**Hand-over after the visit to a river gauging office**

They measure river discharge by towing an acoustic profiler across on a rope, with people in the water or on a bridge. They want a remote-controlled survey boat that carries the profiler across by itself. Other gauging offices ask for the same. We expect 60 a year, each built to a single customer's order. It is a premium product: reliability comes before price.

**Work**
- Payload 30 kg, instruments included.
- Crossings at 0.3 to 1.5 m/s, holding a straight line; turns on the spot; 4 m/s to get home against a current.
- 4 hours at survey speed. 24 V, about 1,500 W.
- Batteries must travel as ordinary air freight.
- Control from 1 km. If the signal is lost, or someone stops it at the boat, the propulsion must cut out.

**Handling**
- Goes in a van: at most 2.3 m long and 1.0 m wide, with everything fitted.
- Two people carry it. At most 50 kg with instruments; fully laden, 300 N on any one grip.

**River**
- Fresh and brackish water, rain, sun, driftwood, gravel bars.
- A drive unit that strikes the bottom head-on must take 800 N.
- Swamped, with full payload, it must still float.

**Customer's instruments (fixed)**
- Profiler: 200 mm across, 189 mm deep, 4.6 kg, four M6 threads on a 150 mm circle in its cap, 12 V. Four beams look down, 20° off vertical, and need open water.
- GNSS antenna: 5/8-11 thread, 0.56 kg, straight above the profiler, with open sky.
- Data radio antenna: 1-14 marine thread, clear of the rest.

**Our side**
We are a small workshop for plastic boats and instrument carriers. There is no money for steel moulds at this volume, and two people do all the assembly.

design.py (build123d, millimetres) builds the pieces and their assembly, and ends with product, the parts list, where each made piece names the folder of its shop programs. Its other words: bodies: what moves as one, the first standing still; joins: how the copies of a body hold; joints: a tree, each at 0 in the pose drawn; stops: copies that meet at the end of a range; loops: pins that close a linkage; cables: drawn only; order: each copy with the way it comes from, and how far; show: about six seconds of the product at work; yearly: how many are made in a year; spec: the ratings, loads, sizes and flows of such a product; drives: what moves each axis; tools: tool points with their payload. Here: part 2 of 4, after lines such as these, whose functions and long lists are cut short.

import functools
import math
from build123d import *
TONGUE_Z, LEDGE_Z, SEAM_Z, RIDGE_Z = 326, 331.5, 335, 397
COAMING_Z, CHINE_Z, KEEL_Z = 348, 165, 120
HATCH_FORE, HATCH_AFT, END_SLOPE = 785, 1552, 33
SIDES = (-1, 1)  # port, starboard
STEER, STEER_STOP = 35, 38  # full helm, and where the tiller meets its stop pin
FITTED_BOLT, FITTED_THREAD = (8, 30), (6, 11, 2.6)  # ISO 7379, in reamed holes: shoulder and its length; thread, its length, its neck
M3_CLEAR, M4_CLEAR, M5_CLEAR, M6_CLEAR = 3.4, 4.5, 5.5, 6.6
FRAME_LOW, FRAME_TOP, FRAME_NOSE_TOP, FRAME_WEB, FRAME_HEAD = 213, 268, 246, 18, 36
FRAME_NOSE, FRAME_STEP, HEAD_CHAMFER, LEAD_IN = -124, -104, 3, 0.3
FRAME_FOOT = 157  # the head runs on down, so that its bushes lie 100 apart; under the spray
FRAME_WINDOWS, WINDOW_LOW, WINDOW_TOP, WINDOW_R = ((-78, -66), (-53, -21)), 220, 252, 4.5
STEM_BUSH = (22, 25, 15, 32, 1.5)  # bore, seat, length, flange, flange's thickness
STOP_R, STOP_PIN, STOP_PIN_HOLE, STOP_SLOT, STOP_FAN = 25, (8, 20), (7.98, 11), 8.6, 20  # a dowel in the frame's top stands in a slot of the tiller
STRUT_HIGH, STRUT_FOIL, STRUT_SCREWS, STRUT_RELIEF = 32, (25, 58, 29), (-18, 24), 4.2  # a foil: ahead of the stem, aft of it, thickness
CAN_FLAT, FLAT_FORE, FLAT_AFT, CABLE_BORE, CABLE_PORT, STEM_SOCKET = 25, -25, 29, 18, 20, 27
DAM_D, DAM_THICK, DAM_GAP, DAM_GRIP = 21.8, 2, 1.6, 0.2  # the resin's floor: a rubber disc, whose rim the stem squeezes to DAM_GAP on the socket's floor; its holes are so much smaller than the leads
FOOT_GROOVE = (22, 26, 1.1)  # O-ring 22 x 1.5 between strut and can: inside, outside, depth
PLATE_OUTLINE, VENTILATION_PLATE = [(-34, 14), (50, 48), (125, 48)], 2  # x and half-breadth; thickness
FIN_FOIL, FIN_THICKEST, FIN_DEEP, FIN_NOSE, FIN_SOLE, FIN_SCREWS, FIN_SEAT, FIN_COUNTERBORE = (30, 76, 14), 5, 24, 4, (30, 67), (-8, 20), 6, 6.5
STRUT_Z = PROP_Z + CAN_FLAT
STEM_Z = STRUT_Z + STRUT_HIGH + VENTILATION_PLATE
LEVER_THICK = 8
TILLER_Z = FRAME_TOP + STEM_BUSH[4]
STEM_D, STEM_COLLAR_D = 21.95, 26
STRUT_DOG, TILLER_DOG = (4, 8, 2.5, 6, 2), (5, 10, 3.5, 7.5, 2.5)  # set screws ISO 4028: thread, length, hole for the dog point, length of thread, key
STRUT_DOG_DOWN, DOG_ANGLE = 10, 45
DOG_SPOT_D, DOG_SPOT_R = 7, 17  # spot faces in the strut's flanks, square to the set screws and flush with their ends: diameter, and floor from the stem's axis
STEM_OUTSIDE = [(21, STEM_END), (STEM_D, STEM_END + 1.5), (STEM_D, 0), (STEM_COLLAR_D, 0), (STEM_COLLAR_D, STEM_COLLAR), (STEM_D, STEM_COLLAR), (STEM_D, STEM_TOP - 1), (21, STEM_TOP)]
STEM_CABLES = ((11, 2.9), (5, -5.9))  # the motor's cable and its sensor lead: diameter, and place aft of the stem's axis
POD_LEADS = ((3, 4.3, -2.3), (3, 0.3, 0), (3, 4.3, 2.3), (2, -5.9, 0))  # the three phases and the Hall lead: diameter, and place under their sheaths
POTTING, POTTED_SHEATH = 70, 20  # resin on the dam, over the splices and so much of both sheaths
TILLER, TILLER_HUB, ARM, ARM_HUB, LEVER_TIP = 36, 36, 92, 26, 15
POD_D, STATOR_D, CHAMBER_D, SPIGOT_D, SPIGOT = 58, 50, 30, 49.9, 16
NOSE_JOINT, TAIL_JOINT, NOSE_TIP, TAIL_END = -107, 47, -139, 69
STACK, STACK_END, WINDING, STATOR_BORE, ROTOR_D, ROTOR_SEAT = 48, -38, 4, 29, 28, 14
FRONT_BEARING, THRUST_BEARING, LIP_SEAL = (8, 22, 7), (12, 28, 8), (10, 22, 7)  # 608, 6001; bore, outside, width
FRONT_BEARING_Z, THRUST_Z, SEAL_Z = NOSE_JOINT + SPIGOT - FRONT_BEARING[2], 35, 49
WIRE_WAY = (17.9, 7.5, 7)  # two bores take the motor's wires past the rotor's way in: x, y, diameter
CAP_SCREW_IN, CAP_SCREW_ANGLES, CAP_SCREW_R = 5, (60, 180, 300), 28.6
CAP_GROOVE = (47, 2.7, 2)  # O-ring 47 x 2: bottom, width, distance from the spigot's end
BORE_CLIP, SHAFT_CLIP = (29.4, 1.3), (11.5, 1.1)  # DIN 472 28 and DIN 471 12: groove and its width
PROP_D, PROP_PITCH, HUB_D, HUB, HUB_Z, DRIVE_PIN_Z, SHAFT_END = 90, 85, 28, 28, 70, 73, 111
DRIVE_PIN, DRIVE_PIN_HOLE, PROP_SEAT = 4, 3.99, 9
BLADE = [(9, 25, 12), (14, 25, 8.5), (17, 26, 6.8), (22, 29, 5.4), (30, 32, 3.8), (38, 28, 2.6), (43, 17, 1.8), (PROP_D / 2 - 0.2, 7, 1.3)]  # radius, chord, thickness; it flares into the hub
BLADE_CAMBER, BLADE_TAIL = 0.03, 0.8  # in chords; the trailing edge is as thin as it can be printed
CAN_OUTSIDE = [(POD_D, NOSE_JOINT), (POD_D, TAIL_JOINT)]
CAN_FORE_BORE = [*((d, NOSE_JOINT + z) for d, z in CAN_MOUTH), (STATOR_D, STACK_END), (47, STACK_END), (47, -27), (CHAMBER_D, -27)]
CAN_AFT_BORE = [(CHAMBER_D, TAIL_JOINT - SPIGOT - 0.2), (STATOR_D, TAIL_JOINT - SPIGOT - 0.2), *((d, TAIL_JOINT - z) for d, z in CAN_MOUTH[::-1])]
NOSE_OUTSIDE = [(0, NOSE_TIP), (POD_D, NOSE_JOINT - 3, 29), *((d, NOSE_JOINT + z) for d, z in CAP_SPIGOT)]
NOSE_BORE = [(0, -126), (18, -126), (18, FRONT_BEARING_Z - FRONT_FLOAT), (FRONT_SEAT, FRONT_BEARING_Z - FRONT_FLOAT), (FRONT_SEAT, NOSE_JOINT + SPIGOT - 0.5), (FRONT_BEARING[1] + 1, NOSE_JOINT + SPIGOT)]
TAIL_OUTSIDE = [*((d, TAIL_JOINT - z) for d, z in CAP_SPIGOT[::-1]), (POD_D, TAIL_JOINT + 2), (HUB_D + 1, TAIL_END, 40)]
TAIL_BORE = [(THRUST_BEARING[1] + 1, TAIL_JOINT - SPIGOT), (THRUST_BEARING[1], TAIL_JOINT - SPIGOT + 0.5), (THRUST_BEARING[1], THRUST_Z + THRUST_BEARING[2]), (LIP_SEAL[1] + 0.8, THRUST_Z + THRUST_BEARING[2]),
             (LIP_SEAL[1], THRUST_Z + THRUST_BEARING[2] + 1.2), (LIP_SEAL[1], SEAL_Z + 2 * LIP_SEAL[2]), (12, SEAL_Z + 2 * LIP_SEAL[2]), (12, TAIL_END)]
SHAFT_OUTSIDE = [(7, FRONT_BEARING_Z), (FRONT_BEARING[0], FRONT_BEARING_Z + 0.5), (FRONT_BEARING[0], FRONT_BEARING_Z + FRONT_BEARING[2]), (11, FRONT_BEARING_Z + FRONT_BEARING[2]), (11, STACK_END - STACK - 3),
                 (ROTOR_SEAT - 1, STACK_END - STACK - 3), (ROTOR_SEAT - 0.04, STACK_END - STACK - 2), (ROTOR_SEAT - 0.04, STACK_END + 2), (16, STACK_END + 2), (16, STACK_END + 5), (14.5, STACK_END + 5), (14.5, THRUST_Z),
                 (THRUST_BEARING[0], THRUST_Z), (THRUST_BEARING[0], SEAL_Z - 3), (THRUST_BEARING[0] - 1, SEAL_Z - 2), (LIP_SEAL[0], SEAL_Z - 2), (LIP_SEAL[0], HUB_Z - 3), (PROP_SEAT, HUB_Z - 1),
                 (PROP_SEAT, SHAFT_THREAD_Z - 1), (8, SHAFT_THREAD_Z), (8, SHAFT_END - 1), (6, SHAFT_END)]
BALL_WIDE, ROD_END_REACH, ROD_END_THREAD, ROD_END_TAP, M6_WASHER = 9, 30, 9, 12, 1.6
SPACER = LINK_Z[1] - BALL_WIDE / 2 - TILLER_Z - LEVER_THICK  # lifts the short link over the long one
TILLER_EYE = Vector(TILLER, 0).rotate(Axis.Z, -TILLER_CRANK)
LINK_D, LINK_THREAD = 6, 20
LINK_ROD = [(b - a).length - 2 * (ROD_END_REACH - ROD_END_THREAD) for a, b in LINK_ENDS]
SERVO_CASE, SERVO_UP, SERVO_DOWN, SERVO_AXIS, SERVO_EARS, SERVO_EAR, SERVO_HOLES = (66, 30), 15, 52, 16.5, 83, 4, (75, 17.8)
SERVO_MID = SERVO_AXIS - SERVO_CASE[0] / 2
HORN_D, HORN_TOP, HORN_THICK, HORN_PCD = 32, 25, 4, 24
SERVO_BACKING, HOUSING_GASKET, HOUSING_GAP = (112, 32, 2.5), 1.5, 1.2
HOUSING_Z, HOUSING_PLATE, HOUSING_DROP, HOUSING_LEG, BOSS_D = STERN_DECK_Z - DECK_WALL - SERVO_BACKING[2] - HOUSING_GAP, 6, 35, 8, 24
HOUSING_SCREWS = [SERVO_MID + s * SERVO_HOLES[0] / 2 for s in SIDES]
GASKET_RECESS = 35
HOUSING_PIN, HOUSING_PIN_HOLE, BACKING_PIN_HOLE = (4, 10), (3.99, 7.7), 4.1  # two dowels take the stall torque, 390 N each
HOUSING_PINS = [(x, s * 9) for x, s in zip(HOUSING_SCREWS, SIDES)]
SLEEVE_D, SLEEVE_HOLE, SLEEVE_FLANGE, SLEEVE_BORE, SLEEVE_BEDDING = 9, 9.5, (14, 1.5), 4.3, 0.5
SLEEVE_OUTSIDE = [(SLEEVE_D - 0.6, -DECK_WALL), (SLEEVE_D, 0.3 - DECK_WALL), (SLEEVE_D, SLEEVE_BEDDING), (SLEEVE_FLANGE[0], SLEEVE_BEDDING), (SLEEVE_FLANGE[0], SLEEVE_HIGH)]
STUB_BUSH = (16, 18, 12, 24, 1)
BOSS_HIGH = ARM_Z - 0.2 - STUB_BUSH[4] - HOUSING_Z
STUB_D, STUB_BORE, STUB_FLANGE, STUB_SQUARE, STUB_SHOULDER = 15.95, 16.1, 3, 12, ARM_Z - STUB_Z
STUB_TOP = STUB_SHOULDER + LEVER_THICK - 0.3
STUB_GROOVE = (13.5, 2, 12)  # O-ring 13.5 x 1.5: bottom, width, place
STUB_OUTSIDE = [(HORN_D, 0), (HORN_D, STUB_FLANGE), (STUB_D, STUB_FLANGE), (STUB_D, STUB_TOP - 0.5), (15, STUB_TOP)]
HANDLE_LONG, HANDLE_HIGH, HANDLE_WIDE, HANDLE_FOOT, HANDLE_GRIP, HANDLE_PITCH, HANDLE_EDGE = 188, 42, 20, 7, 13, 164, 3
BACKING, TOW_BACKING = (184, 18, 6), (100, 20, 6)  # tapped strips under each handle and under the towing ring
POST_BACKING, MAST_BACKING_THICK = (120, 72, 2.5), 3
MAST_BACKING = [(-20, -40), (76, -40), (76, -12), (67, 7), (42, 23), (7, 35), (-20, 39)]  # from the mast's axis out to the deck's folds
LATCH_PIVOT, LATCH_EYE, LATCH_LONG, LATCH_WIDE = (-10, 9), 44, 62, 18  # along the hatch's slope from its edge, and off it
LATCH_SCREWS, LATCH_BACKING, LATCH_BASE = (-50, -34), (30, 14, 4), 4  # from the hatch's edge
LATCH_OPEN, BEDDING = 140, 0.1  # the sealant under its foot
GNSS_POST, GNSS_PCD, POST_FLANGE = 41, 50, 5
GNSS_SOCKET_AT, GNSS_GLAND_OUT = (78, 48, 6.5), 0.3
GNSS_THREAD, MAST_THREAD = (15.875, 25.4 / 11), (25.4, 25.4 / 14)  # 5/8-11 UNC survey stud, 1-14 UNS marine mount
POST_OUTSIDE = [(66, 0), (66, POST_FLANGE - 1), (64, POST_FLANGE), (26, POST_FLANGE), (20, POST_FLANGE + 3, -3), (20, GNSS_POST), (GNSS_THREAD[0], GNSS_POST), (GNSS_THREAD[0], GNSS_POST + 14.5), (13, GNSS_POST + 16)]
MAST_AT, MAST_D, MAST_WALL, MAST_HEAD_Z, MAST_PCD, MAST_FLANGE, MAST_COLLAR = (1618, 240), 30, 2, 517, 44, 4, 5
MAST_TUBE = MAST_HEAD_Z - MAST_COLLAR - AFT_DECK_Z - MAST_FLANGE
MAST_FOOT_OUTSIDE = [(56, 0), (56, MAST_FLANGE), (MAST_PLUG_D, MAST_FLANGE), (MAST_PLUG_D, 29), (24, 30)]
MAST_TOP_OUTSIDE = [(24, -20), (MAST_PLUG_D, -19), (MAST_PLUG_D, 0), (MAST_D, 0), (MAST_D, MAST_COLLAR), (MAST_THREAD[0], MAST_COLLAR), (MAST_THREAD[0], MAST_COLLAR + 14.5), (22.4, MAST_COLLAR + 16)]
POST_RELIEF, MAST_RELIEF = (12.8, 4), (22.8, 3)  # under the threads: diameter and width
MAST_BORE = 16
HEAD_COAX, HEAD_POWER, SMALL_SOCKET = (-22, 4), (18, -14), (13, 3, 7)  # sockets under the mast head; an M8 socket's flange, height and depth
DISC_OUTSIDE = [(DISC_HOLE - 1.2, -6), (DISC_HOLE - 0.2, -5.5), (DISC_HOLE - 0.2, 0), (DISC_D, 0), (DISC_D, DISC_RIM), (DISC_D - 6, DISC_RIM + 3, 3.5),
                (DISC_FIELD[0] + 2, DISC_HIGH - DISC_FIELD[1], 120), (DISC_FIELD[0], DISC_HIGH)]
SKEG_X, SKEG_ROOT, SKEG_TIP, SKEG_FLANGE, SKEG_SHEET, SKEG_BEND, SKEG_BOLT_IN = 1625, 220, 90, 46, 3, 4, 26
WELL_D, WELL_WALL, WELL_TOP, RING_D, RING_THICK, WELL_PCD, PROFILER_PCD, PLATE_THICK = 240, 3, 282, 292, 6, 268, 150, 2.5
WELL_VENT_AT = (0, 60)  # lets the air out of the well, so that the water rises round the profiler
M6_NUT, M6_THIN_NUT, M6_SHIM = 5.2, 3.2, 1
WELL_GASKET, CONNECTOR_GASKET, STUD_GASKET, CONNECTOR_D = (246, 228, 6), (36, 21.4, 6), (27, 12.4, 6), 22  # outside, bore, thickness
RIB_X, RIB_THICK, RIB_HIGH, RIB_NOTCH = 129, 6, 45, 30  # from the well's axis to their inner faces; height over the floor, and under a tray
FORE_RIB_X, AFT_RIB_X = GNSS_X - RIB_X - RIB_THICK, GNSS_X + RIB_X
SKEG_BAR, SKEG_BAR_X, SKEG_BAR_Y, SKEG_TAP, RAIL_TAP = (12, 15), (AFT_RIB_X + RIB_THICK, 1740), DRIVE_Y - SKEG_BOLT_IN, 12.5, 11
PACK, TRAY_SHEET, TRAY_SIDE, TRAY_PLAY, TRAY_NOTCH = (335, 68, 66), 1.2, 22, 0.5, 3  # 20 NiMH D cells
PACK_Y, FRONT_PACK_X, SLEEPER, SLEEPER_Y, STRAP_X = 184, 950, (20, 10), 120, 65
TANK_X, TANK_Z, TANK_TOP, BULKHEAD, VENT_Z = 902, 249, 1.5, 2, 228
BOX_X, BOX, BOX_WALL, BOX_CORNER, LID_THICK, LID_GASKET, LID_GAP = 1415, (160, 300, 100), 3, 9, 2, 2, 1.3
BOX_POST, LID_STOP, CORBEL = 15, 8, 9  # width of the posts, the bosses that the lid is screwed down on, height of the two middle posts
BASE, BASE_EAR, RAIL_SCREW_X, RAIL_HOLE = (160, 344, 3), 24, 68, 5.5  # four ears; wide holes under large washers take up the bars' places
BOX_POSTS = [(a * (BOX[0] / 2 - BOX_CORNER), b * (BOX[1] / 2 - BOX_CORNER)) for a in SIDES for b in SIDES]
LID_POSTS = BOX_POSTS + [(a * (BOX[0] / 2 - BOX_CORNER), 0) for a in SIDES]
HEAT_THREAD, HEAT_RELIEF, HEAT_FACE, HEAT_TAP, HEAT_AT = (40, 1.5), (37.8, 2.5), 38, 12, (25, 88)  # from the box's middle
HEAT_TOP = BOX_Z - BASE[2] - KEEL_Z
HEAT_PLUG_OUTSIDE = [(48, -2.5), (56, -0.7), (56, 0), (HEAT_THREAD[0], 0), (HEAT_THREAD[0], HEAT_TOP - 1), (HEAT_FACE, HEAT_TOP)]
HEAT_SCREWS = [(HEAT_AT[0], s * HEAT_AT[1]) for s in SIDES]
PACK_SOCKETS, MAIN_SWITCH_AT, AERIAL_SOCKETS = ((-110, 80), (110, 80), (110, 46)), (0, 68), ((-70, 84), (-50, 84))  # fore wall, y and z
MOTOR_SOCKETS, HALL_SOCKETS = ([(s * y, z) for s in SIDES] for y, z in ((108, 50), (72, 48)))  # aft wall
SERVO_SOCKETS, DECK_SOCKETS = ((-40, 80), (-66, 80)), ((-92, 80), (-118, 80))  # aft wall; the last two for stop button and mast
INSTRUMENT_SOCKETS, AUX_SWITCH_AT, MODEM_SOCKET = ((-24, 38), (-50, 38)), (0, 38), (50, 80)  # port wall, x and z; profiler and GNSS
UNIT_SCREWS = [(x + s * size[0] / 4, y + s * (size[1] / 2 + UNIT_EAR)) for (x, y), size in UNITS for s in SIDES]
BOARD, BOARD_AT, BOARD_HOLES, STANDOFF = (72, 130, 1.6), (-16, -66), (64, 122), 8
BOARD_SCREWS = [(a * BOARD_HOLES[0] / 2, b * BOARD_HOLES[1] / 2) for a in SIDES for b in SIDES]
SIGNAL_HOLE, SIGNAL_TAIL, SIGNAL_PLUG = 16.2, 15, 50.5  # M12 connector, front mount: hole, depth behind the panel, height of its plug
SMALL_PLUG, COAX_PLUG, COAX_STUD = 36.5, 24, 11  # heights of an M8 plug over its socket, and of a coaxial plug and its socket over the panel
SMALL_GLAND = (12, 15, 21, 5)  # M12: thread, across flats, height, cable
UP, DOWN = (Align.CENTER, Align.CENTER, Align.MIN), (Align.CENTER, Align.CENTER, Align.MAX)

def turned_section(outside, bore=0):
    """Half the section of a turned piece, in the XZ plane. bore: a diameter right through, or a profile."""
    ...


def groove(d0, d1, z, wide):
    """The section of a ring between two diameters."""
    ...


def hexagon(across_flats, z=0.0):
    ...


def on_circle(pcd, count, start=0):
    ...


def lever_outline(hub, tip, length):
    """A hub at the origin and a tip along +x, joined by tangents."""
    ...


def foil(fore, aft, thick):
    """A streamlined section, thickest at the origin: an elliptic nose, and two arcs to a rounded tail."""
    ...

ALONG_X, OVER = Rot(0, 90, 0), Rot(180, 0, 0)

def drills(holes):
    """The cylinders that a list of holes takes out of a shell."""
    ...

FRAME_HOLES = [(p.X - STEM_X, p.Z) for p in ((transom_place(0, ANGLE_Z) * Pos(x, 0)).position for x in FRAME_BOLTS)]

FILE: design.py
def frame_side():
    half = FRAME_HEAD / 2
    with BuildSketch(mode=Mode.PRIVATE) as side:
        Polygon((FRAME_NOSE, FRAME_LOW), (-half, FRAME_LOW), (-half, FRAME_FOOT), (half, FRAME_FOOT), (half, FRAME_TOP), (FRAME_STEP, FRAME_TOP), (FRAME_STEP, FRAME_NOSE_TOP), (FRAME_NOSE, FRAME_NOSE_TOP), align=None)
        fillet([v for v in side.vertices() if (v.X, v.Y) in ((FRAME_STEP, FRAME_NOSE_TOP), (-half, FRAME_LOW))], 6.5)
        fillet(side.vertices().group_by(Axis.X)[0] + [v for v in side.vertices() if (v.X, v.Y) == (FRAME_STEP, FRAME_TOP)], 3)
        for start, end in FRAME_WINDOWS:
            with Locations(((start + end) / 2, (WINDOW_LOW + WINDOW_TOP) / 2)):
                RectangleRounded(end - start, WINDOW_TOP - WINDOW_LOW, WINDOW_R, mode=Mode.SUBTRACT)
        with Locations(FRAME_HOLES):
            Circle(FITTED_BOLT[0] / 2, mode=Mode.SUBTRACT)  # H7
    return Plane.XZ * side.face()


def make_frame():
    with BuildPart() as frame:
        extrude(frame_side(), amount=FRAME_WEB / 2, both=True)
        with BuildSketch(Plane.XY.offset(FRAME_FOOT)) as head:
            Rectangle(FRAME_HEAD, FRAME_HEAD)
            chamfer(head.vertices(), HEAD_CHAMFER)
        extrude(amount=FRAME_TOP - FRAME_FOOT)
        revolve(turned_section([(STEM_BUSH[1], FRAME_FOOT), (STEM_BUSH[1], FRAME_TOP)]), Axis.Z, mode=Mode.SUBTRACT)
        with Locations((-STOP_R, 0, FRAME_TOP)):
            Hole(STOP_PIN_HOLE[0] / 2, STOP_PIN_HOLE[1])
        mouths = frame.edges().filter_by(GeomType.CIRCLE).group_by(Axis.Z)
        chamfer([e for e in mouths[0] + mouths[-1] if e.is_closed], LEAD_IN)
    return frame.part


# Places of the set screws on the stem's surface, with z pointing out of it
STRUT_DOGS, TILLER_DOGS = ([Rot(0, 0, s * DOG_ANGLE) * Pos(STEM_D / 2, 0, z) * ALONG_X for s in SIDES] for z in (-STRUT_DOG_DOWN, TILLER_Z + LEVER_THICK / 2 - STEM_Z))
STRUT_SPOTS = [Rot(0, 0, s * DOG_ANGLE) * Pos(DOG_SPOT_R, 0, STEM_Z - STRUT_Z - STRUT_DOG_DOWN) * ALONG_X for s in SIDES]
TILLER_TAPS = [Rot(0, 0, 180 + s * DOG_ANGLE) * Pos(TILLER_HUB / 2, 0, LEVER_THICK / 2) * ALONG_X for s in SIDES]


def make_stem():
    with BuildPart() as stem:
        revolve(turned_section(STEM_OUTSIDE, CABLE_BORE), Axis.Z)
        for places, dog in ((STRUT_DOGS, STRUT_DOG), (TILLER_DOGS, TILLER_DOG)):
            with Locations(places):
                Cylinder(dog[2] / 2, 8, mode=Mode.SUBTRACT)  # the dog points key strut and tiller to it
    return stem.part


def make_tiller():
    """The starboard one; turned over, it is the port one. The ends of its slot are the steering's stops."""
    sweep = STEER_STOP - math.degrees((STOP_SLOT - STOP_PIN[0]) / 2 / STOP_R)
    arc = Edge.make_circle(STOP_R, start_angle=-sweep, end_angle=sweep)
    with BuildPart() as tiller:
        with BuildSketch() as outline:
            Circle(TILLER_HUB / 2)
            SlotArc(arc, STOP_FAN)
            with Locations(TILLER_EYE):
                Circle(LEVER_TIP / 2)
            at_hub = [v for v in outline.vertices() if abs(Vector(v).length - TILLER_HUB / 2) < 0.01 and abs(v.Y) > 1]
            at_eye = [v for v in outline.vertices() if abs((Vector(v) - TILLER_EYE).length - LEVER_TIP / 2) < 0.01 and v.X < TILLER]
            fillet(at_hub + at_eye, 4)
            SlotArc(arc, STOP_SLOT, mode=Mode.SUBTRACT)
        extrude(amount=LEVER_THICK)
        Hole(STEM_BUSH[0] / 2)
        with Locations(TILLER_EYE):
            Hole(3)  # M6
        with Locations(TILLER_TAPS):
            Cylinder(TILLER_DOG[0] / 2, TILLER_HUB / 2, align=DOWN, mode=Mode.SUBTRACT)  # M5
    return tiller.part


def make_strut():
    with BuildPart() as strut:
        extrude(foil(*STRUT_FOIL), amount=STRUT_HIGH, dir=(0, 0, 1))
        with Locations((FLAT_AFT, 0)):
            Box(POD_D, POD_D, STRUT_RELIEF, align=(Align.MIN, Align.CENTER, Align.MIN), mode=Mode.SUBTRACT)  # its tail clears the can
        Hole(CABLE_BORE / 2)
        revolve(groove(*FOOT_GROOVE[:2], 0, FOOT_GROOVE[2]), Axis.Z, mode=Mode.SUBTRACT)
        with Locations([(x, 0) for x in STRUT_SCREWS]):
            Hole(M4_CLEAR / 2)
        with Locations((0, 0, STRUT_HIGH)):
            Hole(STEM_BUSH[0] / 2, STEM_SOCKET)
        with Locations(STRUT_SPOTS):
            Cylinder(DOG_SPOT_D / 2, STRUT_FOIL[2], align=UP, mode=Mode.SUBTRACT)
            Cylinder(2, DOG_SPOT_R - CABLE_BORE / 2, align=DOWN, mode=Mode.SUBTRACT)  # M4
        chamfer([e for e in strut.edges().filter_by(GeomType.CIRCLE).group_by(Axis.Z)[-1] if abs(e.radius - STEM_BUSH[0] / 2) < 0.01], LEAD_IN)
    return strut.part


def make_potting_dam():
    with BuildPart() as dam:
        with BuildSketch():
            Circle(DAM_D / 2)
            for d, x, y in POD_LEADS:
                with Locations((x, y)):
                    Circle((d - DAM_GRIP) / 2, mode=Mode.SUBTRACT)
        extrude(amount=DAM_THICK)
    return dam.part


def make_ventilation_plate():
    with BuildPart() as plate:
        with BuildSketch() as outline:
            Polygon(*[(x, -y) for x, y in PLATE_OUTLINE], *PLATE_OUTLINE[::-1], align=None)
            fillet(outline.vertices(), 15)
            Circle(STEM_BUSH[0] / 2 + 0.2, mode=Mode.SUBTRACT)
            with Locations([(x, 0) for x in STRUT_SCREWS]):
                Circle(M4_CLEAR / 2, mode=Mode.SUBTRACT)
        extrude(amount=VENTILATION_PLATE)
    return plate.part


def make_pod_fin():
    """It hangs from z = 0; its swept edge lifts the pod over what it meets."""
    fore, heel = FIN_SOLE
    with BuildPart() as fin:
        extrude(Pos(FIN_THICKEST, 0) * foil(*FIN_FOIL), amount=FIN_DEEP, dir=(0, 0, -1))
        with BuildSketch(Plane.XZ) as side:
            Polygon((FLAT_FORE, 0), (FLAT_FORE, -FIN_NOSE), (fore, -FIN_DEEP), (heel, -FIN_DEEP), (heel, -FIN_DEEP / 2), (TAIL_JOINT + 8, -STRUT_RELIEF), (FLAT_AFT, -STRUT_RELIEF), (FLAT_AFT, 0), align=None)
            fillet(side.vertices().group_by(Axis.Y)[0], 6)
        extrude(amount=FIN_FOIL[2], both=True, mode=Mode.INTERSECT)
        with Locations([Pos(x, 0, -FIN_DEEP) * OVER for x in FIN_SCREWS]):
            CounterBoreHole(M3_CLEAR / 2, FIN_COUNTERBORE / 2, FIN_DEEP - FIN_SEAT)
    return fin.part


def radial(z):
    """Places of a cap's three screws, with z pointing out of the pod."""
    return [Rot(0, 0, a) * Pos(CAP_SCREW_R, 0, z) * ALONG_X for a in CAP_SCREW_ANGLES]


NOSE_SCREWS, TAIL_SCREWS = radial(NOSE_JOINT + CAP_SCREW_IN), radial(TAIL_JOINT - CAP_SCREW_IN)
NOSE_GROOVE_Z, TAIL_GROOVE_Z = NOSE_JOINT + SPIGOT - CAP_GROOVE[2] - CAP_GROOVE[1], TAIL_JOINT - SPIGOT + CAP_GROOVE[2]
CAP_TAP, STRUT_TAP, COUNTERSINK = 10.5, 8.5, 6.8  # depths of the tapped holes, the first from the screw's head; M3 countersink


def make_can():
    """The flat for the strut lies toward +x, the one for the fin toward -x."""
    with BuildPart() as can:
        revolve(turned_section(CAN_OUTSIDE, CAN_FORE_BORE + CAN_AFT_BORE), Axis.Z)
        for s, screws, size in zip(SIDES, (FIN_SCREWS, STRUT_SCREWS), (3, 4)):
            with Locations((s * (CAN_FLAT + 5), 0, (FLAT_FORE + FLAT_AFT) / 2)):
                Box(10, POD_D, FLAT_AFT - FLAT_FORE + 1, mode=Mode.SUBTRACT)
            with Locations([Pos(s * CAN_FLAT, 0, z) * Rot(0, s * 90, 0) for z in screws]):
                Cylinder(size / 2, STRUT_TAP, align=DOWN, mode=Mode.SUBTRACT)  # M3 for the fin, M4 for the strut
        with Locations(Pos(CAN_FLAT, 0) * ALONG_X):
            Cylinder(CABLE_PORT / 2, CAN_FLAT - 8, align=DOWN, mode=Mode.SUBTRACT)
        with Locations([(WIRE_WAY[0], s * WIRE_WAY[1]) for s in SIDES]):
            Hole(WIRE_WAY[2] / 2)
        with Locations(NOSE_SCREWS + TAIL_SCREWS):
            Cylinder(M3_CLEAR / 2, 6, align=DOWN, mode=Mode.SUBTRACT)
            with Locations((0, 0, 0.6)):
                Cone(0, COUNTERSINK / 2 + 0.6, COUNTERSINK / 2 + 0.6, align=DOWN, mode=Mode.SUBTRACT)
    return can.part


def make_nose():
    with BuildPart() as nose:
        revolve(turned_section(NOSE_OUTSIDE, NOSE_BORE), Axis.Z)
        revolve(groove(CAP_GROOVE[0], POD_D, NOSE_GROOVE_Z, CAP_GROOVE[1]), Axis.Z, mode=Mode.SUBTRACT)
        with Locations(NOSE_SCREWS):
            Cylinder(1.5, CAP_TAP, align=DOWN, mode=Mode.SUBTRACT)  # M3
    return nose.part


def make_tail():
    with BuildPart() as tail:
        revolve(turned_section(TAIL_OUTSIDE, TAIL_BORE), Axis.Z)
        revolve(groove(CAP_GROOVE[0], POD_D, TAIL_GROOVE_Z, CAP_GROOVE[1]), Axis.Z, mode=Mode.SUBTRACT)
        revolve(groove(20, BORE_CLIP[0], THRUST_Z - BORE_CLIP[1], BORE_CLIP[1]), Axis.Z, mode=Mode.SUBTRACT)
        with Locations(TAIL_SCREWS):
            Cylinder(1.5, CAP_TAP, align=DOWN, mode=Mode.SUBTRACT)  # M3
    return tail.part


def make_shaft():
    with BuildPart() as shaft:
        revolve(turned_section(SHAFT_OUTSIDE), Axis.Z)
        revolve(groove(SHAFT_CLIP[0], THRUST_BEARING[0] + 2, THRUST_Z + THRUST_BEARING[2], SHAFT_CLIP[1]), Axis.Z, mode=Mode.SUBTRACT)
        with Locations(Pos(0, 0, DRIVE_PIN_Z) * ALONG_X):
            Hole(DRIVE_PIN_HOLE / 2)
    return shaft.part


def blade_section(r, chord, thick, hand):
    """A cambered aerofoil of the NACA four-digit family, with its round edge ahead and its convex back toward the bow."""
    rise = math.atan(PROP_PITCH / (2 * math.pi * r))
    along, back = Vector(0, hand * math.cos(rise), math.sin(rise)), Vector(0, hand * math.sin(rise), -math.cos(rise))

    def point(t, side):
        half = 5 * (thick - BLADE_TAIL / 3) * (0.2969 * t**0.5 - 0.126 * t - 0.3516 * t**2 + 0.2843 * t**3 - 0.1036 * t**4) + t * BLADE_TAIL / 2
        return Vector(r, 0, HUB / 2) + along * (chord * (t - 0.5)) + back * (4 * BLADE_CAMBER * chord * t * (1 - t) + side * half)

    points = [point((k / 8) ** 2, math.copysign(1, k)) for k in range(-8, 9)]
    return Wire([Edge.make_spline(points, parameters=list(range(len(points)))), Edge.make_line(points[-1], points[0])])


def make_propeller(hand):
    """Three blades of even pitch; hand is 1 for a right-hand screw."""
    blade = Solid.make_loft([blade_section(*section, hand) for section in BLADE])
    with BuildPart() as propeller:
        revolve(turned_section([(HUB_D, 0), (HUB_D, HUB - 6), (HUB_D - 8, HUB, 10)]), Axis.Z)
        add([blade.rotate(Axis.Z, 30 + 120 * k) for k in range(3)])
        Hole(PROP_SEAT / 2 + 0.1)
        with BuildSketch(Plane.YZ):
            SlotCenterToCenter(2 * (DRIVE_PIN_Z - HUB_Z) - 0.2, DRIVE_PIN + 0.2, rotation=90)
        extrude(amount=10.5, both=True, mode=Mode.SUBTRACT)  # takes the drive pin
    return propeller.part


# ---------------------------------------------------------------- steering pieces
SERVO_SCREWS = [(SERVO_MID + a * SERVO_HOLES[0] / 2, b * SERVO_HOLES[1] / 2) for a in SIDES for b in SIDES]
LEG_TAP, HOUSING_TAP, HOUSING_CORNER, STUB_SEAT, RING_LEAD_IN = 12, 12, 3, STUB_BUSH[2] - 0.5, 0.8

def make_servo_housing():
    """The gasket's recess has its floor at z = 0; the lands at both sides of it bear on the backing plate."""
    with BuildPart() as housing:
        with BuildSketch(Plane.XY.offset(-HOUSING_DROP)):
            with Locations((SERVO_MID, 0)):
                RectangleRounded(SERVO_EARS, SERVO_CASE[1], HOUSING_CORNER)
        extrude(amount=HOUSING_DROP + HOUSING_GAP)
        with Locations((SERVO_MID, 0, -HOUSING_PLATE)):
            Box(SERVO_EARS - 2 * HOUSING_LEG, SERVO_CASE[1], HOUSING_DROP, align=DOWN, mode=Mode.SUBTRACT)
        Box(GASKET_RECESS, SERVO_CASE[1], HOUSING_GAP, align=UP, mode=Mode.SUBTRACT)
        Cylinder(BOSS_D / 2, BOSS_HIGH, align=UP)
        with Locations((0, 0, BOSS_HIGH)):
            CounterBoreHole(STUB_BORE / 2, STUB_BUSH[1] / 2, STUB_SEAT)
        chamfer(housing.edges().filter_by(GeomType.CIRCLE).filter_by(lambda e: abs(e.radius - STUB_BORE / 2) < 0.01).sort_by(Axis.Z)[0], RING_LEAD_IN)
        with Locations([(x, 0, HOUSING_GAP) for x in HOUSING_SCREWS]):
            Cylinder(2, HOUSING_TAP, align=DOWN, mode=Mode.SUBTRACT)  # M4
        with Locations([(x, y, HOUSING_GAP) for x, y in HOUSING_PINS]):
            Hole(HOUSING_PIN_HOLE[0] / 2, HOUSING_PIN_HOLE[1])
        with Locations([(x, y, -HOUSING_DROP) for x, y in SERVO_SCREWS]):
            Cylinder(2, LEG_TAP, align=UP, mode=Mode.SUBTRACT)  # M4
    return housing.part


def make_servo_backing():
    with BuildPart() as plate:
        with BuildSketch():
            with Locations((SERVO_MID, 0)):
                RectangleRounded(*SERVO_BACKING[:2], 12)
            Circle(BOSS_D / 2 + 0.2, mode=Mode.SUBTRACT)
            with Locations([(x, 0) for x in HOUSING_SCREWS]):
                Circle(M4_CLEAR / 2, mode=Mode.SUBTRACT)
            with Locations(HOUSING_PINS):
                Circle(BACKING_PIN_HOLE / 2, mode=Mode.SUBTRACT)
        extrude(amount=SERVO_BACKING[2])
    return plate.part


def make_housing_gasket():
    with BuildPart() as gasket:
        with BuildSketch():
            RectangleRounded(GASKET_RECESS - 0.6, SERVO_CASE[1], 2)
            Circle(BOSS_D / 2 + 0.1, mode=Mode.SUBTRACT)
        extrude(amount=HOUSING_GASKET)
    return gasket.part


def make_housing_sleeve():
    with BuildPart() as sleeve:
        revolve(turned_section(SLEEVE_OUTSIDE, SLEEVE_BORE), Axis.Z)
    return sleeve.part


# The square has 0.1 of play in the arm, so that every arm goes down on the shoulder, where its screw clamps it
STUB_TAP, STUB_FLATS, ARM_PILOT, ARM_EYE = 14, STUB_SQUARE - 0.1, STUB_SQUARE + 0.2, 6.1


def make_stub_shaft():
    with BuildPart() as stub:
        revolve(turned_section(STUB_OUTSIDE), Axis.Z)
        revolve(groove(STUB_GROOVE[0], STUB_D + 2, STUB_GROOVE[2], STUB_GROOVE[1]), Axis.Z, mode=Mode.SUBTRACT)
        with BuildSketch(Plane.XY.offset(STUB_SHOULDER)):
            Circle(STUB_D)
            Rectangle(STUB_FLATS, STUB_FLATS, mode=Mode.SUBTRACT)
        extrude(amount=LEVER_THICK, mode=Mode.SUBTRACT)
        with Locations((0, 0, STUB_TOP)):
            Cylinder(2.5, STUB_TAP, align=DOWN, mode=Mode.SUBTRACT)  # M5
        with Locations(on_circle(HORN_PCD, 4, 45)):
            Hole(M3_CLEAR / 2)
    return stub.part


def make_servo_arm():
    with BuildPart() as arm:
        extrude(lever_outline(ARM_HUB, LEVER_TIP, ARM), amount=LEVER_THICK, dir=(0, 0, 1))
        Hole(ARM_PILOT / 2)
        Box(STUB_SQUARE, STUB_SQUARE, 4 * LEVER_THICK, mode=Mode.SUBTRACT)
        with Locations((ARM, 0)):
            Hole(ARM_EYE / 2)
    return arm.part


def make_link(k):
    """A rod with M6 at both ends."""
    with BuildPart() as rod:
        Cylinder(LINK_D / 2, LINK_ROD[k], align=UP)
        chamfer(rod.edges().filter_by(GeomType.CIRCLE), 0.5)
    return rod.part


SPACER_OUTSIDE, SPACER_BORE = [(14, 0), (14, SPACER - 3), (9, SPACER)], 6.2


def make_link_spacer():
    with BuildPart() as spacer:
        revolve(turned_section(SPACER_OUTSIDE, SPACER_BORE), Axis.Z)
    return spacer.part


# ---------------------------------------------------------------- deck pieces
def handle_side():
    half, lean = HANDLE_LONG / 2, 7
    outer, inner, under = half - 23, half - 33, HANDLE_HIGH - HANDLE_GRIP
    corners = [(half, 0, 3.2), (half, HANDLE_FOOT, 3.2), (outer, HANDLE_FOOT, 4.5), (outer - lean, HANDLE_HIGH, 12)]
    corners = corners + [(-x, z, r) for x, z, r in corners[::-1]] + [(-inner, 0, 4), (-inner + lean - 1, under, 6), (inner - lean + 1, under, 6), (inner, 0, 4)]
    with BuildSketch(mode=Mode.PRIVATE) as side:
        Polygon(*[c[:2] for c in corners], align=None)
        for x, z, r in corners:
            fillet(side.vertices().sort_by_distance((x, z, 0))[0], r)
    return Plane.XZ * side.face()


def make_handle():
    with BuildPart() as handle:
        extrude(handle_side(), amount=HANDLE_WIDE / 2, both=True)
        fillet(handle.edges().group_by(Axis.Y)[0] + handle.edges().group_by(Axis.Y)[-1], HANDLE_EDGE)
        with GridLocations(HANDLE_PITCH, 1, 2, 1):
            Hole(M6_CLEAR / 2)
    return handle.part


def make_backing(size, places, thread):
    with BuildPart() as strip:
        with BuildSketch():
            SlotOverall(*size[:2])
            with Locations([(x, 0) for x in places]):
                Circle(thread / 2, mode=Mode.SUBTRACT)
        extrude(amount=size[2])
    return strip.part


def make_backing_strip():
    return make_backing(BACKING, [s * HANDLE_PITCH / 2 for s in SIDES], 6)


def make_latch_backing():
    return make_backing(LATCH_BACKING, [x - sum(LATCH_SCREWS) / 2 for x in LATCH_SCREWS], 4)


def make_tow_backing():
    return make_backing(TOW_BACKING, [0], 5)


def make_post_backing():
    with BuildPart() as plate:
        with BuildSketch():
            SlotOverall(*POST_BACKING[:2])
            with Locations(on_circle(GNSS_PCD, 4, 45)):
                Circle(M4_CLEAR / 2, mode=Mode.SUBTRACT)
        extrude(amount=POST_BACKING[2])
    return plate.part


def make_mast_backing():
    with BuildPart() as plate:
        with BuildSketch() as outline:
            Polygon(*MAST_BACKING, align=None)
            fillet(outline.vertices(), 6)
            with Locations(on_circle(MAST_PCD, 3)):
                Circle(M4_CLEAR / 2, mode=Mode.SUBTRACT)
        extrude(amount=MAST_BACKING_THICK)
    return plate.part


def make_gnss_post():
    with BuildPart() as post:
        revolve(turned_section(POST_OUTSIDE), Axis.Z)
        revolve(groove(POST_RELIEF[0], 20, GNSS_POST, POST_RELIEF[1]), Axis.Z, mode=Mode.SUBTRACT)
        with Locations(on_circle(GNSS_PCD, 4, 45)):
            Hole(M4_CLEAR / 2)
    return post.part


def make_mast_foot():
    with BuildPart() as foot:
        revolve(turned_section(MAST_FOOT_OUTSIDE, MAST_BORE), Axis.Z)
        with Locations(on_circle(MAST_PCD, 3)):
            Hole(M4_CLEAR / 2)
    return foot.part


def make_tube(d, wall, length):
    with BuildPart() as tube:
        with BuildSketch():
            Circle(d / 2)
            Circle(d / 2 - wall, mode=Mode.SUBTRACT)
        extrude(amount=length)
    return tube.part


def make_mast():
    return make_tube(MAST_D, MAST_WALL, MAST_TUBE)


def make_mast_top():
    with BuildPart() as top:
        revolve(turned_section(MAST_TOP_OUTSIDE, MAST_BORE), Axis.Z)
        revolve(groove(MAST_RELIEF[0], MAST_D, MAST_COLLAR, MAST_RELIEF[1]), Axis.Z, mode=Mode.SUBTRACT)
    return top.part


def make_deck_disc():
    with BuildPart() as disc:
        revolve(turned_section(DISC_OUTSIDE), Axis.Z)
    return disc.part


# ---------------------------------------------------------------- pieces in and under the hull
def skeg_outline(top):
    """The fin, swept back, from the height top down to its tip; x along the keel, the hull at y = 0."""
    half, knee = SKEG_ROOT / 2, -22
    with BuildSketch(mode=Mode.PRIVATE) as fin:
        Polygon((-half, top), (-half, knee), (half - SKEG_TIP, -KEEL_Z), (half, -KEEL_Z), (half, top), align=None)
        fillet(fin.vertices().group_by(Axis.Y)[0], 15)
    return fin.sketch


def make_skeg(side):
    """The fin's outer face lies at y = 0, and its flange points inboard."""
    with BuildPart() as skeg:
        with BuildSketch(Plane.YZ) as section:
            Polygon(*[(-side * y, z) for y, z in ((0, 0), (0, -KEEL_Z), (SKEG_SHEET, -KEEL_Z), (SKEG_SHEET, -SKEG_SHEET), (SKEG_FLANGE, -SKEG_SHEET), (SKEG_FLANGE, 0))][::-side], align=None)
            fillet(section.vertices().sort_by_distance((-side * SKEG_SHEET, -SKEG_SHEET, 0))[0], SKEG_BEND)
            fillet(section.vertices().sort_by_distance((0, 0, 0))[0], SKEG_BEND + SKEG_SHEET)
        extrude(amount=SKEG_ROOT / 2, both=True)
        extrude(Plane.XZ * skeg_outline(0).face(), amount=2 * SKEG_FLANGE, both=True, mode=Mode.INTERSECT)
        with Locations((0, -side * SKEG_BOLT_IN)), GridLocations(HANDLE_PITCH, 1, 2, 1):
            Hole(M5_CLEAR / 2)
    return skeg.part


SKEG_TAPS = [Pos(SKEG_X + e * HANDLE_PITCH / 2, 0) * OVER for e in SIDES]
RAIL_TAPS = [Pos(BOX_X + e * RAIL_SCREW_X, 0, SKEG_BAR[1]) for e in SIDES]


def make_skeg_bar():
    start, end = SKEG_BAR_X
    with BuildPart() as bar:
        with Locations(((start + end) / 2, 0)):
            Box(end - start, *SKEG_BAR, align=UP)
        with Locations(SKEG_TAPS):
            Cylinder(2.5, SKEG_TAP, align=DOWN, mode=Mode.SUBTRACT)  # M5
        with Locations(RAIL_TAPS):
            Cylinder(2, RAIL_TAP, align=DOWN, mode=Mode.SUBTRACT)  # M4
    return bar.part


def make_heat_plug():
    with BuildPart() as plug:
        revolve(turned_section(HEAT_PLUG_OUTSIDE), Axis.Z)
        revolve(groove(HEAT_RELIEF[0], HEAT_THREAD[0] + 2, 0, HEAT_RELIEF[1]), Axis.Z, mode=Mode.SUBTRACT)
        with Locations((0, 0, HEAT_TOP)):
            Hole(2.5, HEAT_TAP)  # M5, blind
    return plug.part


def make_well():
    return make_tube(WELL_D, WELL_WALL, WELL_TOP - KEEL_Z)


def make_well_ring():
    with BuildPart() as ring:
        with BuildSketch():
            Circle(RING_D / 2)
            Rectangle(2 * RIB_X, 2 * RING_D, mode=Mode.INTERSECT)
            Circle(WELL_D / 2 + 0.1, mode=Mode.SUBTRACT)
            with Locations(on_circle(WELL_PCD, 4, 45)):
                Circle(M6_CLEAR / 2, mode=Mode.SUBTRACT)
        extrude(amount=RING_THICK)
    return ring.part


def make_profiler_plate():
    """It carries the profiler and shuts the well."""
    with BuildPart() as plate:
        with BuildSketch() as outline:
            Circle(WELL_GASKET[0] / 2 + 2)
            for turn in (45, 135):
                SlotCenterToCenter(WELL_PCD, 24, rotation=turn)
            fillet([v for v in outline.vertices() if abs(Vector(v).length - WELL_GASKET[0] / 2 - 2) < 0.01 and min(abs(v.X), abs(v.Y)) > 1], 5)
            Circle(CONNECTOR_D / 2 + 1, mode=Mode.SUBTRACT)
            with Locations(WELL_VENT_AT):
                Circle(SMALL_GLAND[0] / 2 + 0.2, mode=Mode.SUBTRACT)
            with Locations(on_circle(WELL_PCD, 4, 45) + on_circle(PROFILER_PCD, 4, 45)):
                Circle(M6_CLEAR / 2, mode=Mode.SUBTRACT)
        extrude(amount=PLATE_THICK)
    return plate.part


def make_ring_gasket(size):
    outside, bore, thick = size
    return make_tube(outside, (outside - bore) / 2, thick)


TRAY = tuple(size + 2 * (TRAY_PLAY + TRAY_SHEET) for size in PACK[:2])
TRAY_FLANGES = tuple(size - 2 * (2 * TRAY_SHEET + TRAY_NOTCH) for size in TRAY)


def make_battery_tray():
    with BuildPart() as tray:
        for plane, across, along in ((Plane.YZ, TRAY[1], TRAY_FLANGES[0]), (Plane.XZ, TRAY[0], TRAY_FLANGES[1])):
            with BuildSketch(plane):
                with Locations((0, TRAY_SIDE)):
                    RectangleRounded(across, 2 * TRAY_SIDE, 2 * TRAY_SHEET)
                    RectangleRounded(across - 2 * TRAY_SHEET, 2 * (TRAY_SIDE - TRAY_SHEET), TRAY_SHEET, mode=Mode.SUBTRACT)
                    Rectangle(2 * across, 2 * TRAY_SIDE, align=(Align.CENTER, Align.MIN), mode=Mode.SUBTRACT)
            extrude(amount=along / 2, both=True)
    return tray.part


SLEEPER_LONG = FORE_RIB_X - TANK_X - BULKHEAD  # it carries the front tray, and spaces the bulkhead from the fore rib


def make_sleeper():
    with BuildPart() as sleeper:
        Box(SLEEPER_LONG, *SLEEPER, align=UP)
    return sleeper.part


POST_PILOT, POST_PILOT_DEEP, INSERT_HOLE = 3.3, 14, (5, 8.3)
RAIL_SCREWS = [(a * RAIL_SCREW_X, b * SKEG_BAR_Y) for b in SIDES for a in SIDES]
BASE_TAPS = UNIT_SCREWS + [(BOARD_AT[0] + x, BOARD_AT[1] + y) for x, y in BOARD_SCREWS]


def make_box_base():
    """The box's floor, which leads the heat of all that stands on it to the plugs in the hull."""
    with BuildPart() as base:
        with BuildSketch() as outline:
            Rectangle(*BOX[:2])
            with GridLocations(BASE[0] - BASE_EAR, 1, 2, 1):
                Rectangle(BASE_EAR, BASE[1])
            fillet([v for v in outline.vertices() if abs(v.X) < BASE[0] / 2 - 1 or abs(v.Y) > BOX[1] / 2 + 1], 6)
            for d, places in ((RAIL_HOLE, RAIL_SCREWS), (M5_CLEAR, HEAT_SCREWS), (M4_CLEAR, BOX_POSTS), (3, BASE_TAPS)):  # the last are M3
                with Locations(places):
                    Circle(d / 2, mode=Mode.SUBTRACT)
        extrude(amount=BASE[2])
    return base.part


def box_section(corbels=False):
    """The walls with a post in each corner and, at the top, one in the middle of each long side."""
    reach = 2 * BOX_CORNER + BOX_POST
    with BuildSketch(mode=Mode.PRIVATE) as room:
        Rectangle(BOX[0] - 2 * BOX_WALL, BOX[1] - 2 * BOX_WALL)
        with GridLocations(*BOX[:2], 2, 2):
            RectangleRounded(reach, reach, BOX_POST / 2, mode=Mode.SUBTRACT)
        if corbels:
            with GridLocations(BOX[0], 1, 2, 1):
                SlotOverall(reach, BOX_POST, mode=Mode.SUBTRACT)
    with BuildSketch(mode=Mode.PRIVATE) as wall:
        RectangleRounded(*BOX[:2], BOX_CORNER)
        add(room.sketch, mode=Mode.SUBTRACT)
    return wall.face()


def fore_wall(*places):
    return [Pos(-BOX[0] / 2, y, z) * Rot(0, -90, 0) for y, z in places]


def aft_wall(*places):
    return [Pos(BOX[0] / 2, y, z) * ALONG_X for y, z in places]


def port_wall(*places):
    return [Pos(x, -BOX[1] / 2, z) * Rot(90, 0, 0) for x, z in places]


WALL_POWER, WALL_SERVO = fore_wall(*PACK_SOCKETS) + aft_wall(*MOTOR_SOCKETS), aft_wall(*SERVO_SOCKETS)
WALL_SIGNAL, WALL_COAX = aft_wall(*HALL_SOCKETS, *DECK_SOCKETS) + port_wall(*INSTRUMENT_SOCKETS), fore_wall(*AERIAL_SOCKETS) + port_wall(MODEM_SOCKET)
WALL_MAIN, WALL_AUX = fore_wall(MAIN_SWITCH_AT), port_wall(AUX_SWITCH_AT)


def make_control_box():
    with BuildPart() as box:
        extrude(box_section(), amount=BOX[2], dir=(0, 0, 1))
        extrude(Pos(0, 0, BOX[2]) * box_section(corbels=True), amount=CORBEL, dir=(0, 0, -1))
        with Locations(BOX_POSTS):
            Cylinder(POST_PILOT / 2, POST_PILOT_DEEP, align=UP, mode=Mode.SUBTRACT)
        with Locations([(x, y, BOX[2] + LID_GAP) for x, y in LID_POSTS]):
            Cylinder(LID_STOP / 2, LID_GAP, align=DOWN)
            Cylinder(INSERT_HOLE[0] / 2, INSERT_HOLE[1], align=DOWN, mode=Mode.SUBTRACT)
        add(drills([(24.4, WALL_POWER + WALL_MAIN), (SIGNAL_HOLE + 0.2, WALL_SERVO + WALL_SIGNAL), (12.4, WALL_AUX), (M6_CLEAR + 0.2, WALL_COAX)]), mode=Mode.SUBTRACT)
    return box.part


def make_lid_gasket():
    with BuildPart() as gasket:
        extrude(box_section(corbels=True), amount=LID_GASKET, dir=(0, 0, 1))
        with Locations(LID_POSTS):
            Hole(LID_STOP / 2 + 0.2)
    return gasket.part


def make_box_lid():
    with BuildPart() as lid:
        with BuildSketch():
            RectangleRounded(*BOX[:2], BOX_CORNER)
            with Locations(LID_POSTS):
                Circle(M4_CLEAR / 2, mode=Mode.SUBTRACT)
        extrude(amount=LID_THICK)
    return lid.part


def make_control_board():
    with BuildPart() as board:
        with BuildSketch():
            Rectangle(*BOARD[:2])
            with Locations(BOARD_SCREWS):
                Circle(1.6, mode=Mode.SUBTRACT)
        extrude(amount=BOARD[2])
    return board.part


# ---------------------------------------------------------------- standard parts
KEY = {3: 2.5, 4: 3, 5: 4, 6: 5}
NUT = {4: (7, 3.2), 6: (10, M6_NUT), 8: (13, 6.8)}
LOCK_NUT = {4: 5, 6: 7, 8: 9.2}
WASHER = {6: (6.4, 12, M6_WASHER), 8: (8.4, 16, 1.6)}


def make_revolved(outside, bore=0):
    with BuildPart() as part:
        revolve(turned_section(outside, bore), Axis.Z)
    return part.part


def make_screw(d, length, head="cap"):
    """ISO 4762 cap, ISO 7380 button, ISO 10642 countersunk or a pan-head tapping screw."""
    wide = {"cap": {3: 5.5, 4: 7, 5: 8.5, 6: 10}, "button": {3: 5.7, 4: 7.6, 5: 9.5, 6: 10.5}, "sunk": {3: 6.72}, "pan": {4.2: 8}}[head][d]
    top = {"cap": [(d, 0), (wide, 0), (wide, 0.9 * d), (0.9 * wide, d)], "button": [(d, 0), (wide, 0), (wide, 0.08 * d), (0.75 * d, 0.55 * d, d)],
           "sunk": [(d, (d - wide) / 2), (wide, 0)], "pan": [(d, 0), (wide, 0), (wide, 1.6), (5, 3.1, 2.5)]}[head]
    with BuildPart() as screw:
        revolve(turned_section([(0.8 * d, -length), (d, 0.1 * d - length), *top]), Axis.Z)
        extrude(hexagon(KEY[d] if head == "cap" else 0.55 * d, top[-1][1]), amount=0.4 * d, dir=(0, 0, -1), mode=Mode.SUBTRACT)
    return screw.part


def make_fitted_bolt():
    """ISO 7379, from the face under its head."""
    (d, length), (size, run, neck) = FITTED_BOLT, FITTED_THREAD
    tip, shank = -length - run, d - 0.02
    with BuildPart() as bolt:
        revolve(turned_section([(size - 1.2, tip), (size, tip + 0.6), (size, -length - neck), (4.6, -length - neck), (4.6, -length), (d - 0.5, -length), (shank, 0.25 - length), (shank, 0), (13, 0), (13, 5), (12, 5.5)]), Axis.Z)
        extrude(hexagon(4, 5.5), amount=3.3, dir=(0, 0, -1), mode=Mode.SUBTRACT)
    return bolt.part


def make_dog_screw(d, length, hole, threaded, key):
    """ISO 4028, from the shoulder behind its point."""
    with BuildPart() as screw:
        revolve(turned_section([(hole - 0.05, threaded - length), (hole - 0.05, 0), (d, 0), (d, threaded)]), Axis.Z)
        extrude(hexagon(key, threaded), amount=key + 0.5, dir=(0, 0, -1), mode=Mode.SUBTRACT)
    return screw.part


def make_ring_nut(d, across_flats, thick):
    with BuildPart() as nut:
        extrude(hexagon(across_flats), amount=thick, dir=(0, 0, 1))
        Hole(d / 2)
    return nut.part


def make_nut(d, lock=False):
    across_flats, thick = NUT[d]
    with BuildPart() as nut:
        extrude(hexagon(across_flats), amount=thick, dir=(0, 0, 1))
        if lock:
            revolve(turned_section([(0.94 * across_flats, thick), (0.8 * across_flats, LOCK_NUT[d])]), Axis.Z)
        Hole(d / 2)
    return nut.part


def make_washer(d):
    bore, outside, thick = WASHER[d]
    return make_revolved([(outside, 0), (outside, thick)], bore)


def make_wing_nut():
    with BuildPart() as nut:
        Cone(6, 4.8, 7.8, align=UP)
        with BuildSketch(Plane.XZ) as wings:
            Polygon((-5, 2.8), (5, 2.8), (15, 11), (15, 15.6), (9, 15.6), (4, 7.8), (-4, 7.8), (-9, 15.6), (-15, 15.6), (-15, 11), align=None)
            fillet(wings.vertices().group_by(Axis.Y)[-1], 2)
        extrude(amount=1.2, both=True)
        Hole(3)
    return nut.part


def make_hex_bolt(d, length):
    with BuildPart() as bolt:
        extrude(hexagon(NUT[d][0]), amount=4, dir=(0, 0, 1))
        Cylinder(d / 2, length, align=DOWN)
    return bolt.part


def make_standoff():
    with BuildPart() as standoff:
        extrude(hexagon(5.5), amount=STANDOFF, dir=(0, 0, 1))
        Cylinder(1.5, 5, align=DOWN)
        with Locations((0, 0, STANDOFF)):
            Cylinder(1.5, 6, align=DOWN, mode=Mode.SUBTRACT)
    return standoff.part


def make_bearing_ring(size, outer):
    bore, outside, wide = size
    split = bore + 0.32 * (outside - bore)
    return make_revolved([(outside, 0), (outside, wide)], split + 0.1) if outer else make_revolved([(split, 0), (split, wide)], bore)


def make_bush(size):
    bore, seat, length, flange, thick = size
    return make_revolved([(seat - 0.6, thick - length), (seat, thick - length + 1), (seat, 0), (flange, 0), (flange, thick)], bore + 0.04)


def make_o_ring(middle, cord):
    with BuildPart() as ring:
        Torus(middle / 2, cord / 2)
    return ring.part


def make_lip_seal():
    bore, outside, wide = LIP_SEAL
    return make_revolved([(outside, 0), (outside, wide)], [(bore + 3, 0), (bore, 4.5), (bore + 2, 6), (bore + 4, 6), (bore + 5, 1.5), (outside - 3, 1.5), (outside - 3, wide)])


def make_circlip(inside, outside, thick):
    with BuildPart() as clip:
        revolve(groove(inside, outside, 0, thick), Axis.Z, 325)
    return clip.part


def make_dowel(d, length):
    """ISO 2338."""
    return make_revolved([(0.8 * d, 0), (d, 0.1 * d), (d, length - 0.1 * d), (0.8 * d, length)])


def make_rod_end():
    """Female rod end M6; the ball's bore runs along z, the shank along +x."""
    with BuildPart() as body:
        Cylinder(9, 6.75)
        fillet(body.edges().filter_by(GeomType.CIRCLE), 0.9)
        with Locations(Pos(ROD_END_REACH, 0) * ALONG_X):
            Cylinder(5, ROD_END_REACH - 7.8, align=DOWN)
        extrude(Plane.YZ.offset(ROD_END_REACH) * hexagon(11), amount=5, dir=(-1, 0, 0))
        with Locations(Pos(ROD_END_REACH, 0) * ALONG_X):
            Cylinder(LINK_D / 2, ROD_END_TAP, align=DOWN, mode=Mode.SUBTRACT)
        Sphere(6.38, mode=Mode.SUBTRACT)
    return body.part


def make_rod_end_ball():
    with BuildPart() as ball:
        Sphere(6.35)
        Box(14, 14, BALL_WIDE, mode=Mode.INTERSECT)
        Hole(3)
    return ball.part


def make_gland(thread, across_flats, high, cable):
    with BuildPart() as gland:
        revolve(turned_section([(thread, -9), (thread, 5), (thread, 7), (across_flats, 7), (across_flats, high - 5), (cable + 3, high, 7)]), Axis.Z)
        extrude(hexagon(across_flats), amount=5, dir=(0, 0, 1))
        Hole(cable / 2 + 0.3)
    return gland.part


# ---------------------------------------------------------------- units as sold
SLOTS, SLOT_R, SLOT = 12, 19, (5.4, 4.6)


def make_stator():
    with BuildPart() as stack:
        revolve(turned_section([(STATOR_D - 0.05, -STACK), (STATOR_D - 0.05, 0)], STATOR_BORE), Axis.Z)
        with PolarLocations(STATOR_BORE / 2, SLOTS):
            Box(4, 1.2, 3 * STACK, mode=Mode.SUBTRACT)
        with PolarLocations(SLOT_R, SLOTS):
            Box(*SLOT, 3 * STACK, mode=Mode.SUBTRACT)
    return stack.part


def make_windings():
    with BuildPart() as windings:
        for z in (-STACK - WINDING, 0):
            revolve(turned_section([(45, z), (45, z + WINDING)], STATOR_BORE + 3), Axis.Z)
        with PolarLocations(SLOT_R, SLOTS):
            Box(*SLOT, STACK, align=DOWN)
    return windings.part


def make_hall_board():
    return make_revolved([(44, WINDING), (44, WINDING + 1.2)], STATOR_BORE + 0.5)


def make_rotor():
    return make_revolved([(ROTOR_D - 2, -STACK - 2), (ROTOR_D, -STACK), (ROTOR_D, 0), (ROTOR_D - 2, 2)], ROTOR_SEAT)


def cable_holes(depth):
    """The ways of the two cables in a stem, down from z = 0."""
    return [Solid.make_cylinder(d / 2 + 0.1, depth, Plane((x, 0, -depth))) for d, x in STEM_CABLES]


def make_potting():
    with BuildPart() as resin:
        Cylinder(CABLE_BORE / 2 - 0.03, POTTING, align=DOWN)
        add(cable_holes(POTTED_SHEATH), mode=Mode.SUBTRACT)
        for d, x, y in POD_LEADS:
            with Locations((x, y)):
                Hole(d / 2)
    return resin.part


def make_cable_bush():
    """It shuts the stem's top and grips both cables."""
    with BuildPart() as bush:
        revolve(turned_section([(CABLE_BORE, -8), (CABLE_BORE, 0), (23, 0), (23, 1.5), (21, 2.5)]), Axis.Z)
        with Locations((0, 0, 3)):
            add(cable_holes(12), mode=Mode.SUBTRACT)
    return bush.part


def make_servo_case():
    with BuildPart() as case:
        with BuildSketch(Plane.XY.offset(-SERVO_DOWN)):
            with Locations((SERVO_MID, 0)):
                RectangleRounded(*SERVO_CASE, 1.5)
        extrude(amount=SERVO_UP + SERVO_DOWN)
        with BuildSketch():
            with Locations((SERVO_MID, 0)):
                RectangleRounded(SERVO_EARS, SERVO_CASE[1], 2.4)
            with Locations(SERVO_SCREWS):
                Circle(M4_CLEAR / 2, mode=Mode.SUBTRACT)
        extrude(amount=SERVO_EAR)
        Cylinder(9, SERVO_UP + 2, align=UP)
        with Locations((0, 0, SERVO_UP + 2)):
            Cylinder(4.05, 8, align=DOWN, mode=Mode.SUBTRACT)
    return case.part


def make_servo_output():
    """The splined output with its aluminium disc horn."""
    with BuildPart() as output:
        revolve(turned_section([(8, SERVO_UP - 6), (8, SERVO_UP + 2.5), (12, SERVO_UP + 2.5), (12, HORN_TOP - HORN_THICK), (HORN_D, HORN_TOP - HORN_THICK), (HORN_D, HORN_TOP)]), Axis.Z)
        with Locations(on_circle(HORN_PCD, 4, 45)):
            Hole(1.5)
    return output.part


def latch_pivot():
    return (Rot(0, -END_SLOPE, 0) * Pos(LATCH_PIVOT[0], 0, LATCH_PIVOT[1])).position


def make_latch_base():
    """Measured from the hatch's edge: a foot with two cheeks and the pin between them."""
    pivot, floor = latch_pivot(), TONGUE_Z + BEDDING - SEAM_Z
    with BuildPart() as base:
        with BuildSketch(Plane.XY.offset(floor)):
            with Locations((-39, 0)):
                RectangleRounded(36, LATCH_WIDE + 6.6, 4)
            with Locations([(x, 0) for x in LATCH_SCREWS]):
                Circle(M4_CLEAR / 2, mode=Mode.SUBTRACT)
        extrude(amount=LATCH_BASE)
        for s in SIDES:
            with BuildSketch(Plane.XZ.offset(s * (LATCH_WIDE / 2 + 1.8))):
                Polygon((-52, floor + 1), (-25, floor + 1), (pivot.X + 2, pivot.Z - 4), (pivot.X, pivot.Z + 5), (-48, floor + 11), align=None)
                with Locations((pivot.X, pivot.Z)):
                    Circle(5.5)
            extrude(amount=1.5, both=True)
        with Locations(Pos(pivot) * Rot(90, 0, 0)):
            Cylinder(2, LATCH_WIDE + 2)
    return base.part


def make_latch_strap():
    """Measured along the hatch's slope: a rubber strap, stretched so that its eye lies behind the keeper's head."""
    x, z = LATCH_PIVOT
    with BuildPart() as strap:
        with BuildSketch(Plane.XZ) as side:
            Polygon((x, 2), (LATCH_LONG, 2), (LATCH_LONG, 20), (LATCH_EYE + 12, 20), (LATCH_EYE + 7, 13), (14, 13), (x, 16), align=None)
            fillet(side.vertices().group_by(Axis.X)[-1], 2.5)
            with Locations((x, z)):
                Circle(7)
                Circle(2.1, mode=Mode.SUBTRACT)
        extrude(amount=LATCH_WIDE / 2, both=True)
        with Locations((LATCH_EYE, 0)):
            Hole(3.5)
    return strap.part


def make_keeper():
    return make_revolved([(4, -11), (4, 0), (12, 0), (12, 2), (7, 2), (7, 13), (9.5, 13), (9.5, 14.5), (4, 17, 4)])


ANTENNA_SOCKET = Rot(0, 0, GNSS_SOCKET_AT[0]) * Pos(GNSS_SOCKET_AT[1], 0, GNSS_SOCKET_AT[2]) * ALONG_X
HEAD_SOCKET, HEAD_COAX_SOCKET = Pos(*HEAD_POWER, -SMALL_SOCKET[1]) * OVER, Pos(*HEAD_COAX) * OVER


def make_gnss_antenna():
    with BuildPart() as antenna:
        loft([Face(Wire.make_circle(r, Plane((x, 0, z)))) for x, r, z in ((-8, 26, 0), (-5, 48, 14), (0, 76, 32))])
        revolve(turned_section([(160, 32), (164, 36), (162, 43), (150, 49, 14), (0, 73, 130)]), Axis.Z)
        revolve(groove(159, 170, 41, 1.2), Axis.Z, mode=Mode.SUBTRACT)  # the seam of its radome
        with Locations((78, 0, 37)):
            Cone(8, 4, 16, rotation=(0, 90, 0), align=UP)  # the shroud of the status lamp
        with Locations(ANTENNA_SOCKET):
            Cylinder(SMALL_SOCKET[0] / 2 - 0.5, 28, align=DOWN)
            Cylinder(4, SMALL_SOCKET[2], align=DOWN, mode=Mode.SUBTRACT)
        Cylinder(GNSS_THREAD[0] / 2, 18, align=UP, mode=Mode.SUBTRACT)
    return antenna.part


def make_mast_head():
    with BuildPart() as head:
        revolve(turned_section([(88, 0), (90, 2), (87, 38), (70, 47, 10), (0, 50, 210)], [(MAST_THREAD[0], 0), (MAST_THREAD[0], 18), (0, 18)]), Axis.Z)
        with Locations(HEAD_SOCKET):
            Cylinder(SMALL_SOCKET[0] / 2, SMALL_SOCKET[1], align=DOWN)
            Cylinder(4, SMALL_SOCKET[2], align=DOWN, mode=Mode.SUBTRACT)
        with Locations(HEAD_COAX_SOCKET):
            Cylinder(6.35 / 2, COAX_STUD, align=UP)
    return head.part
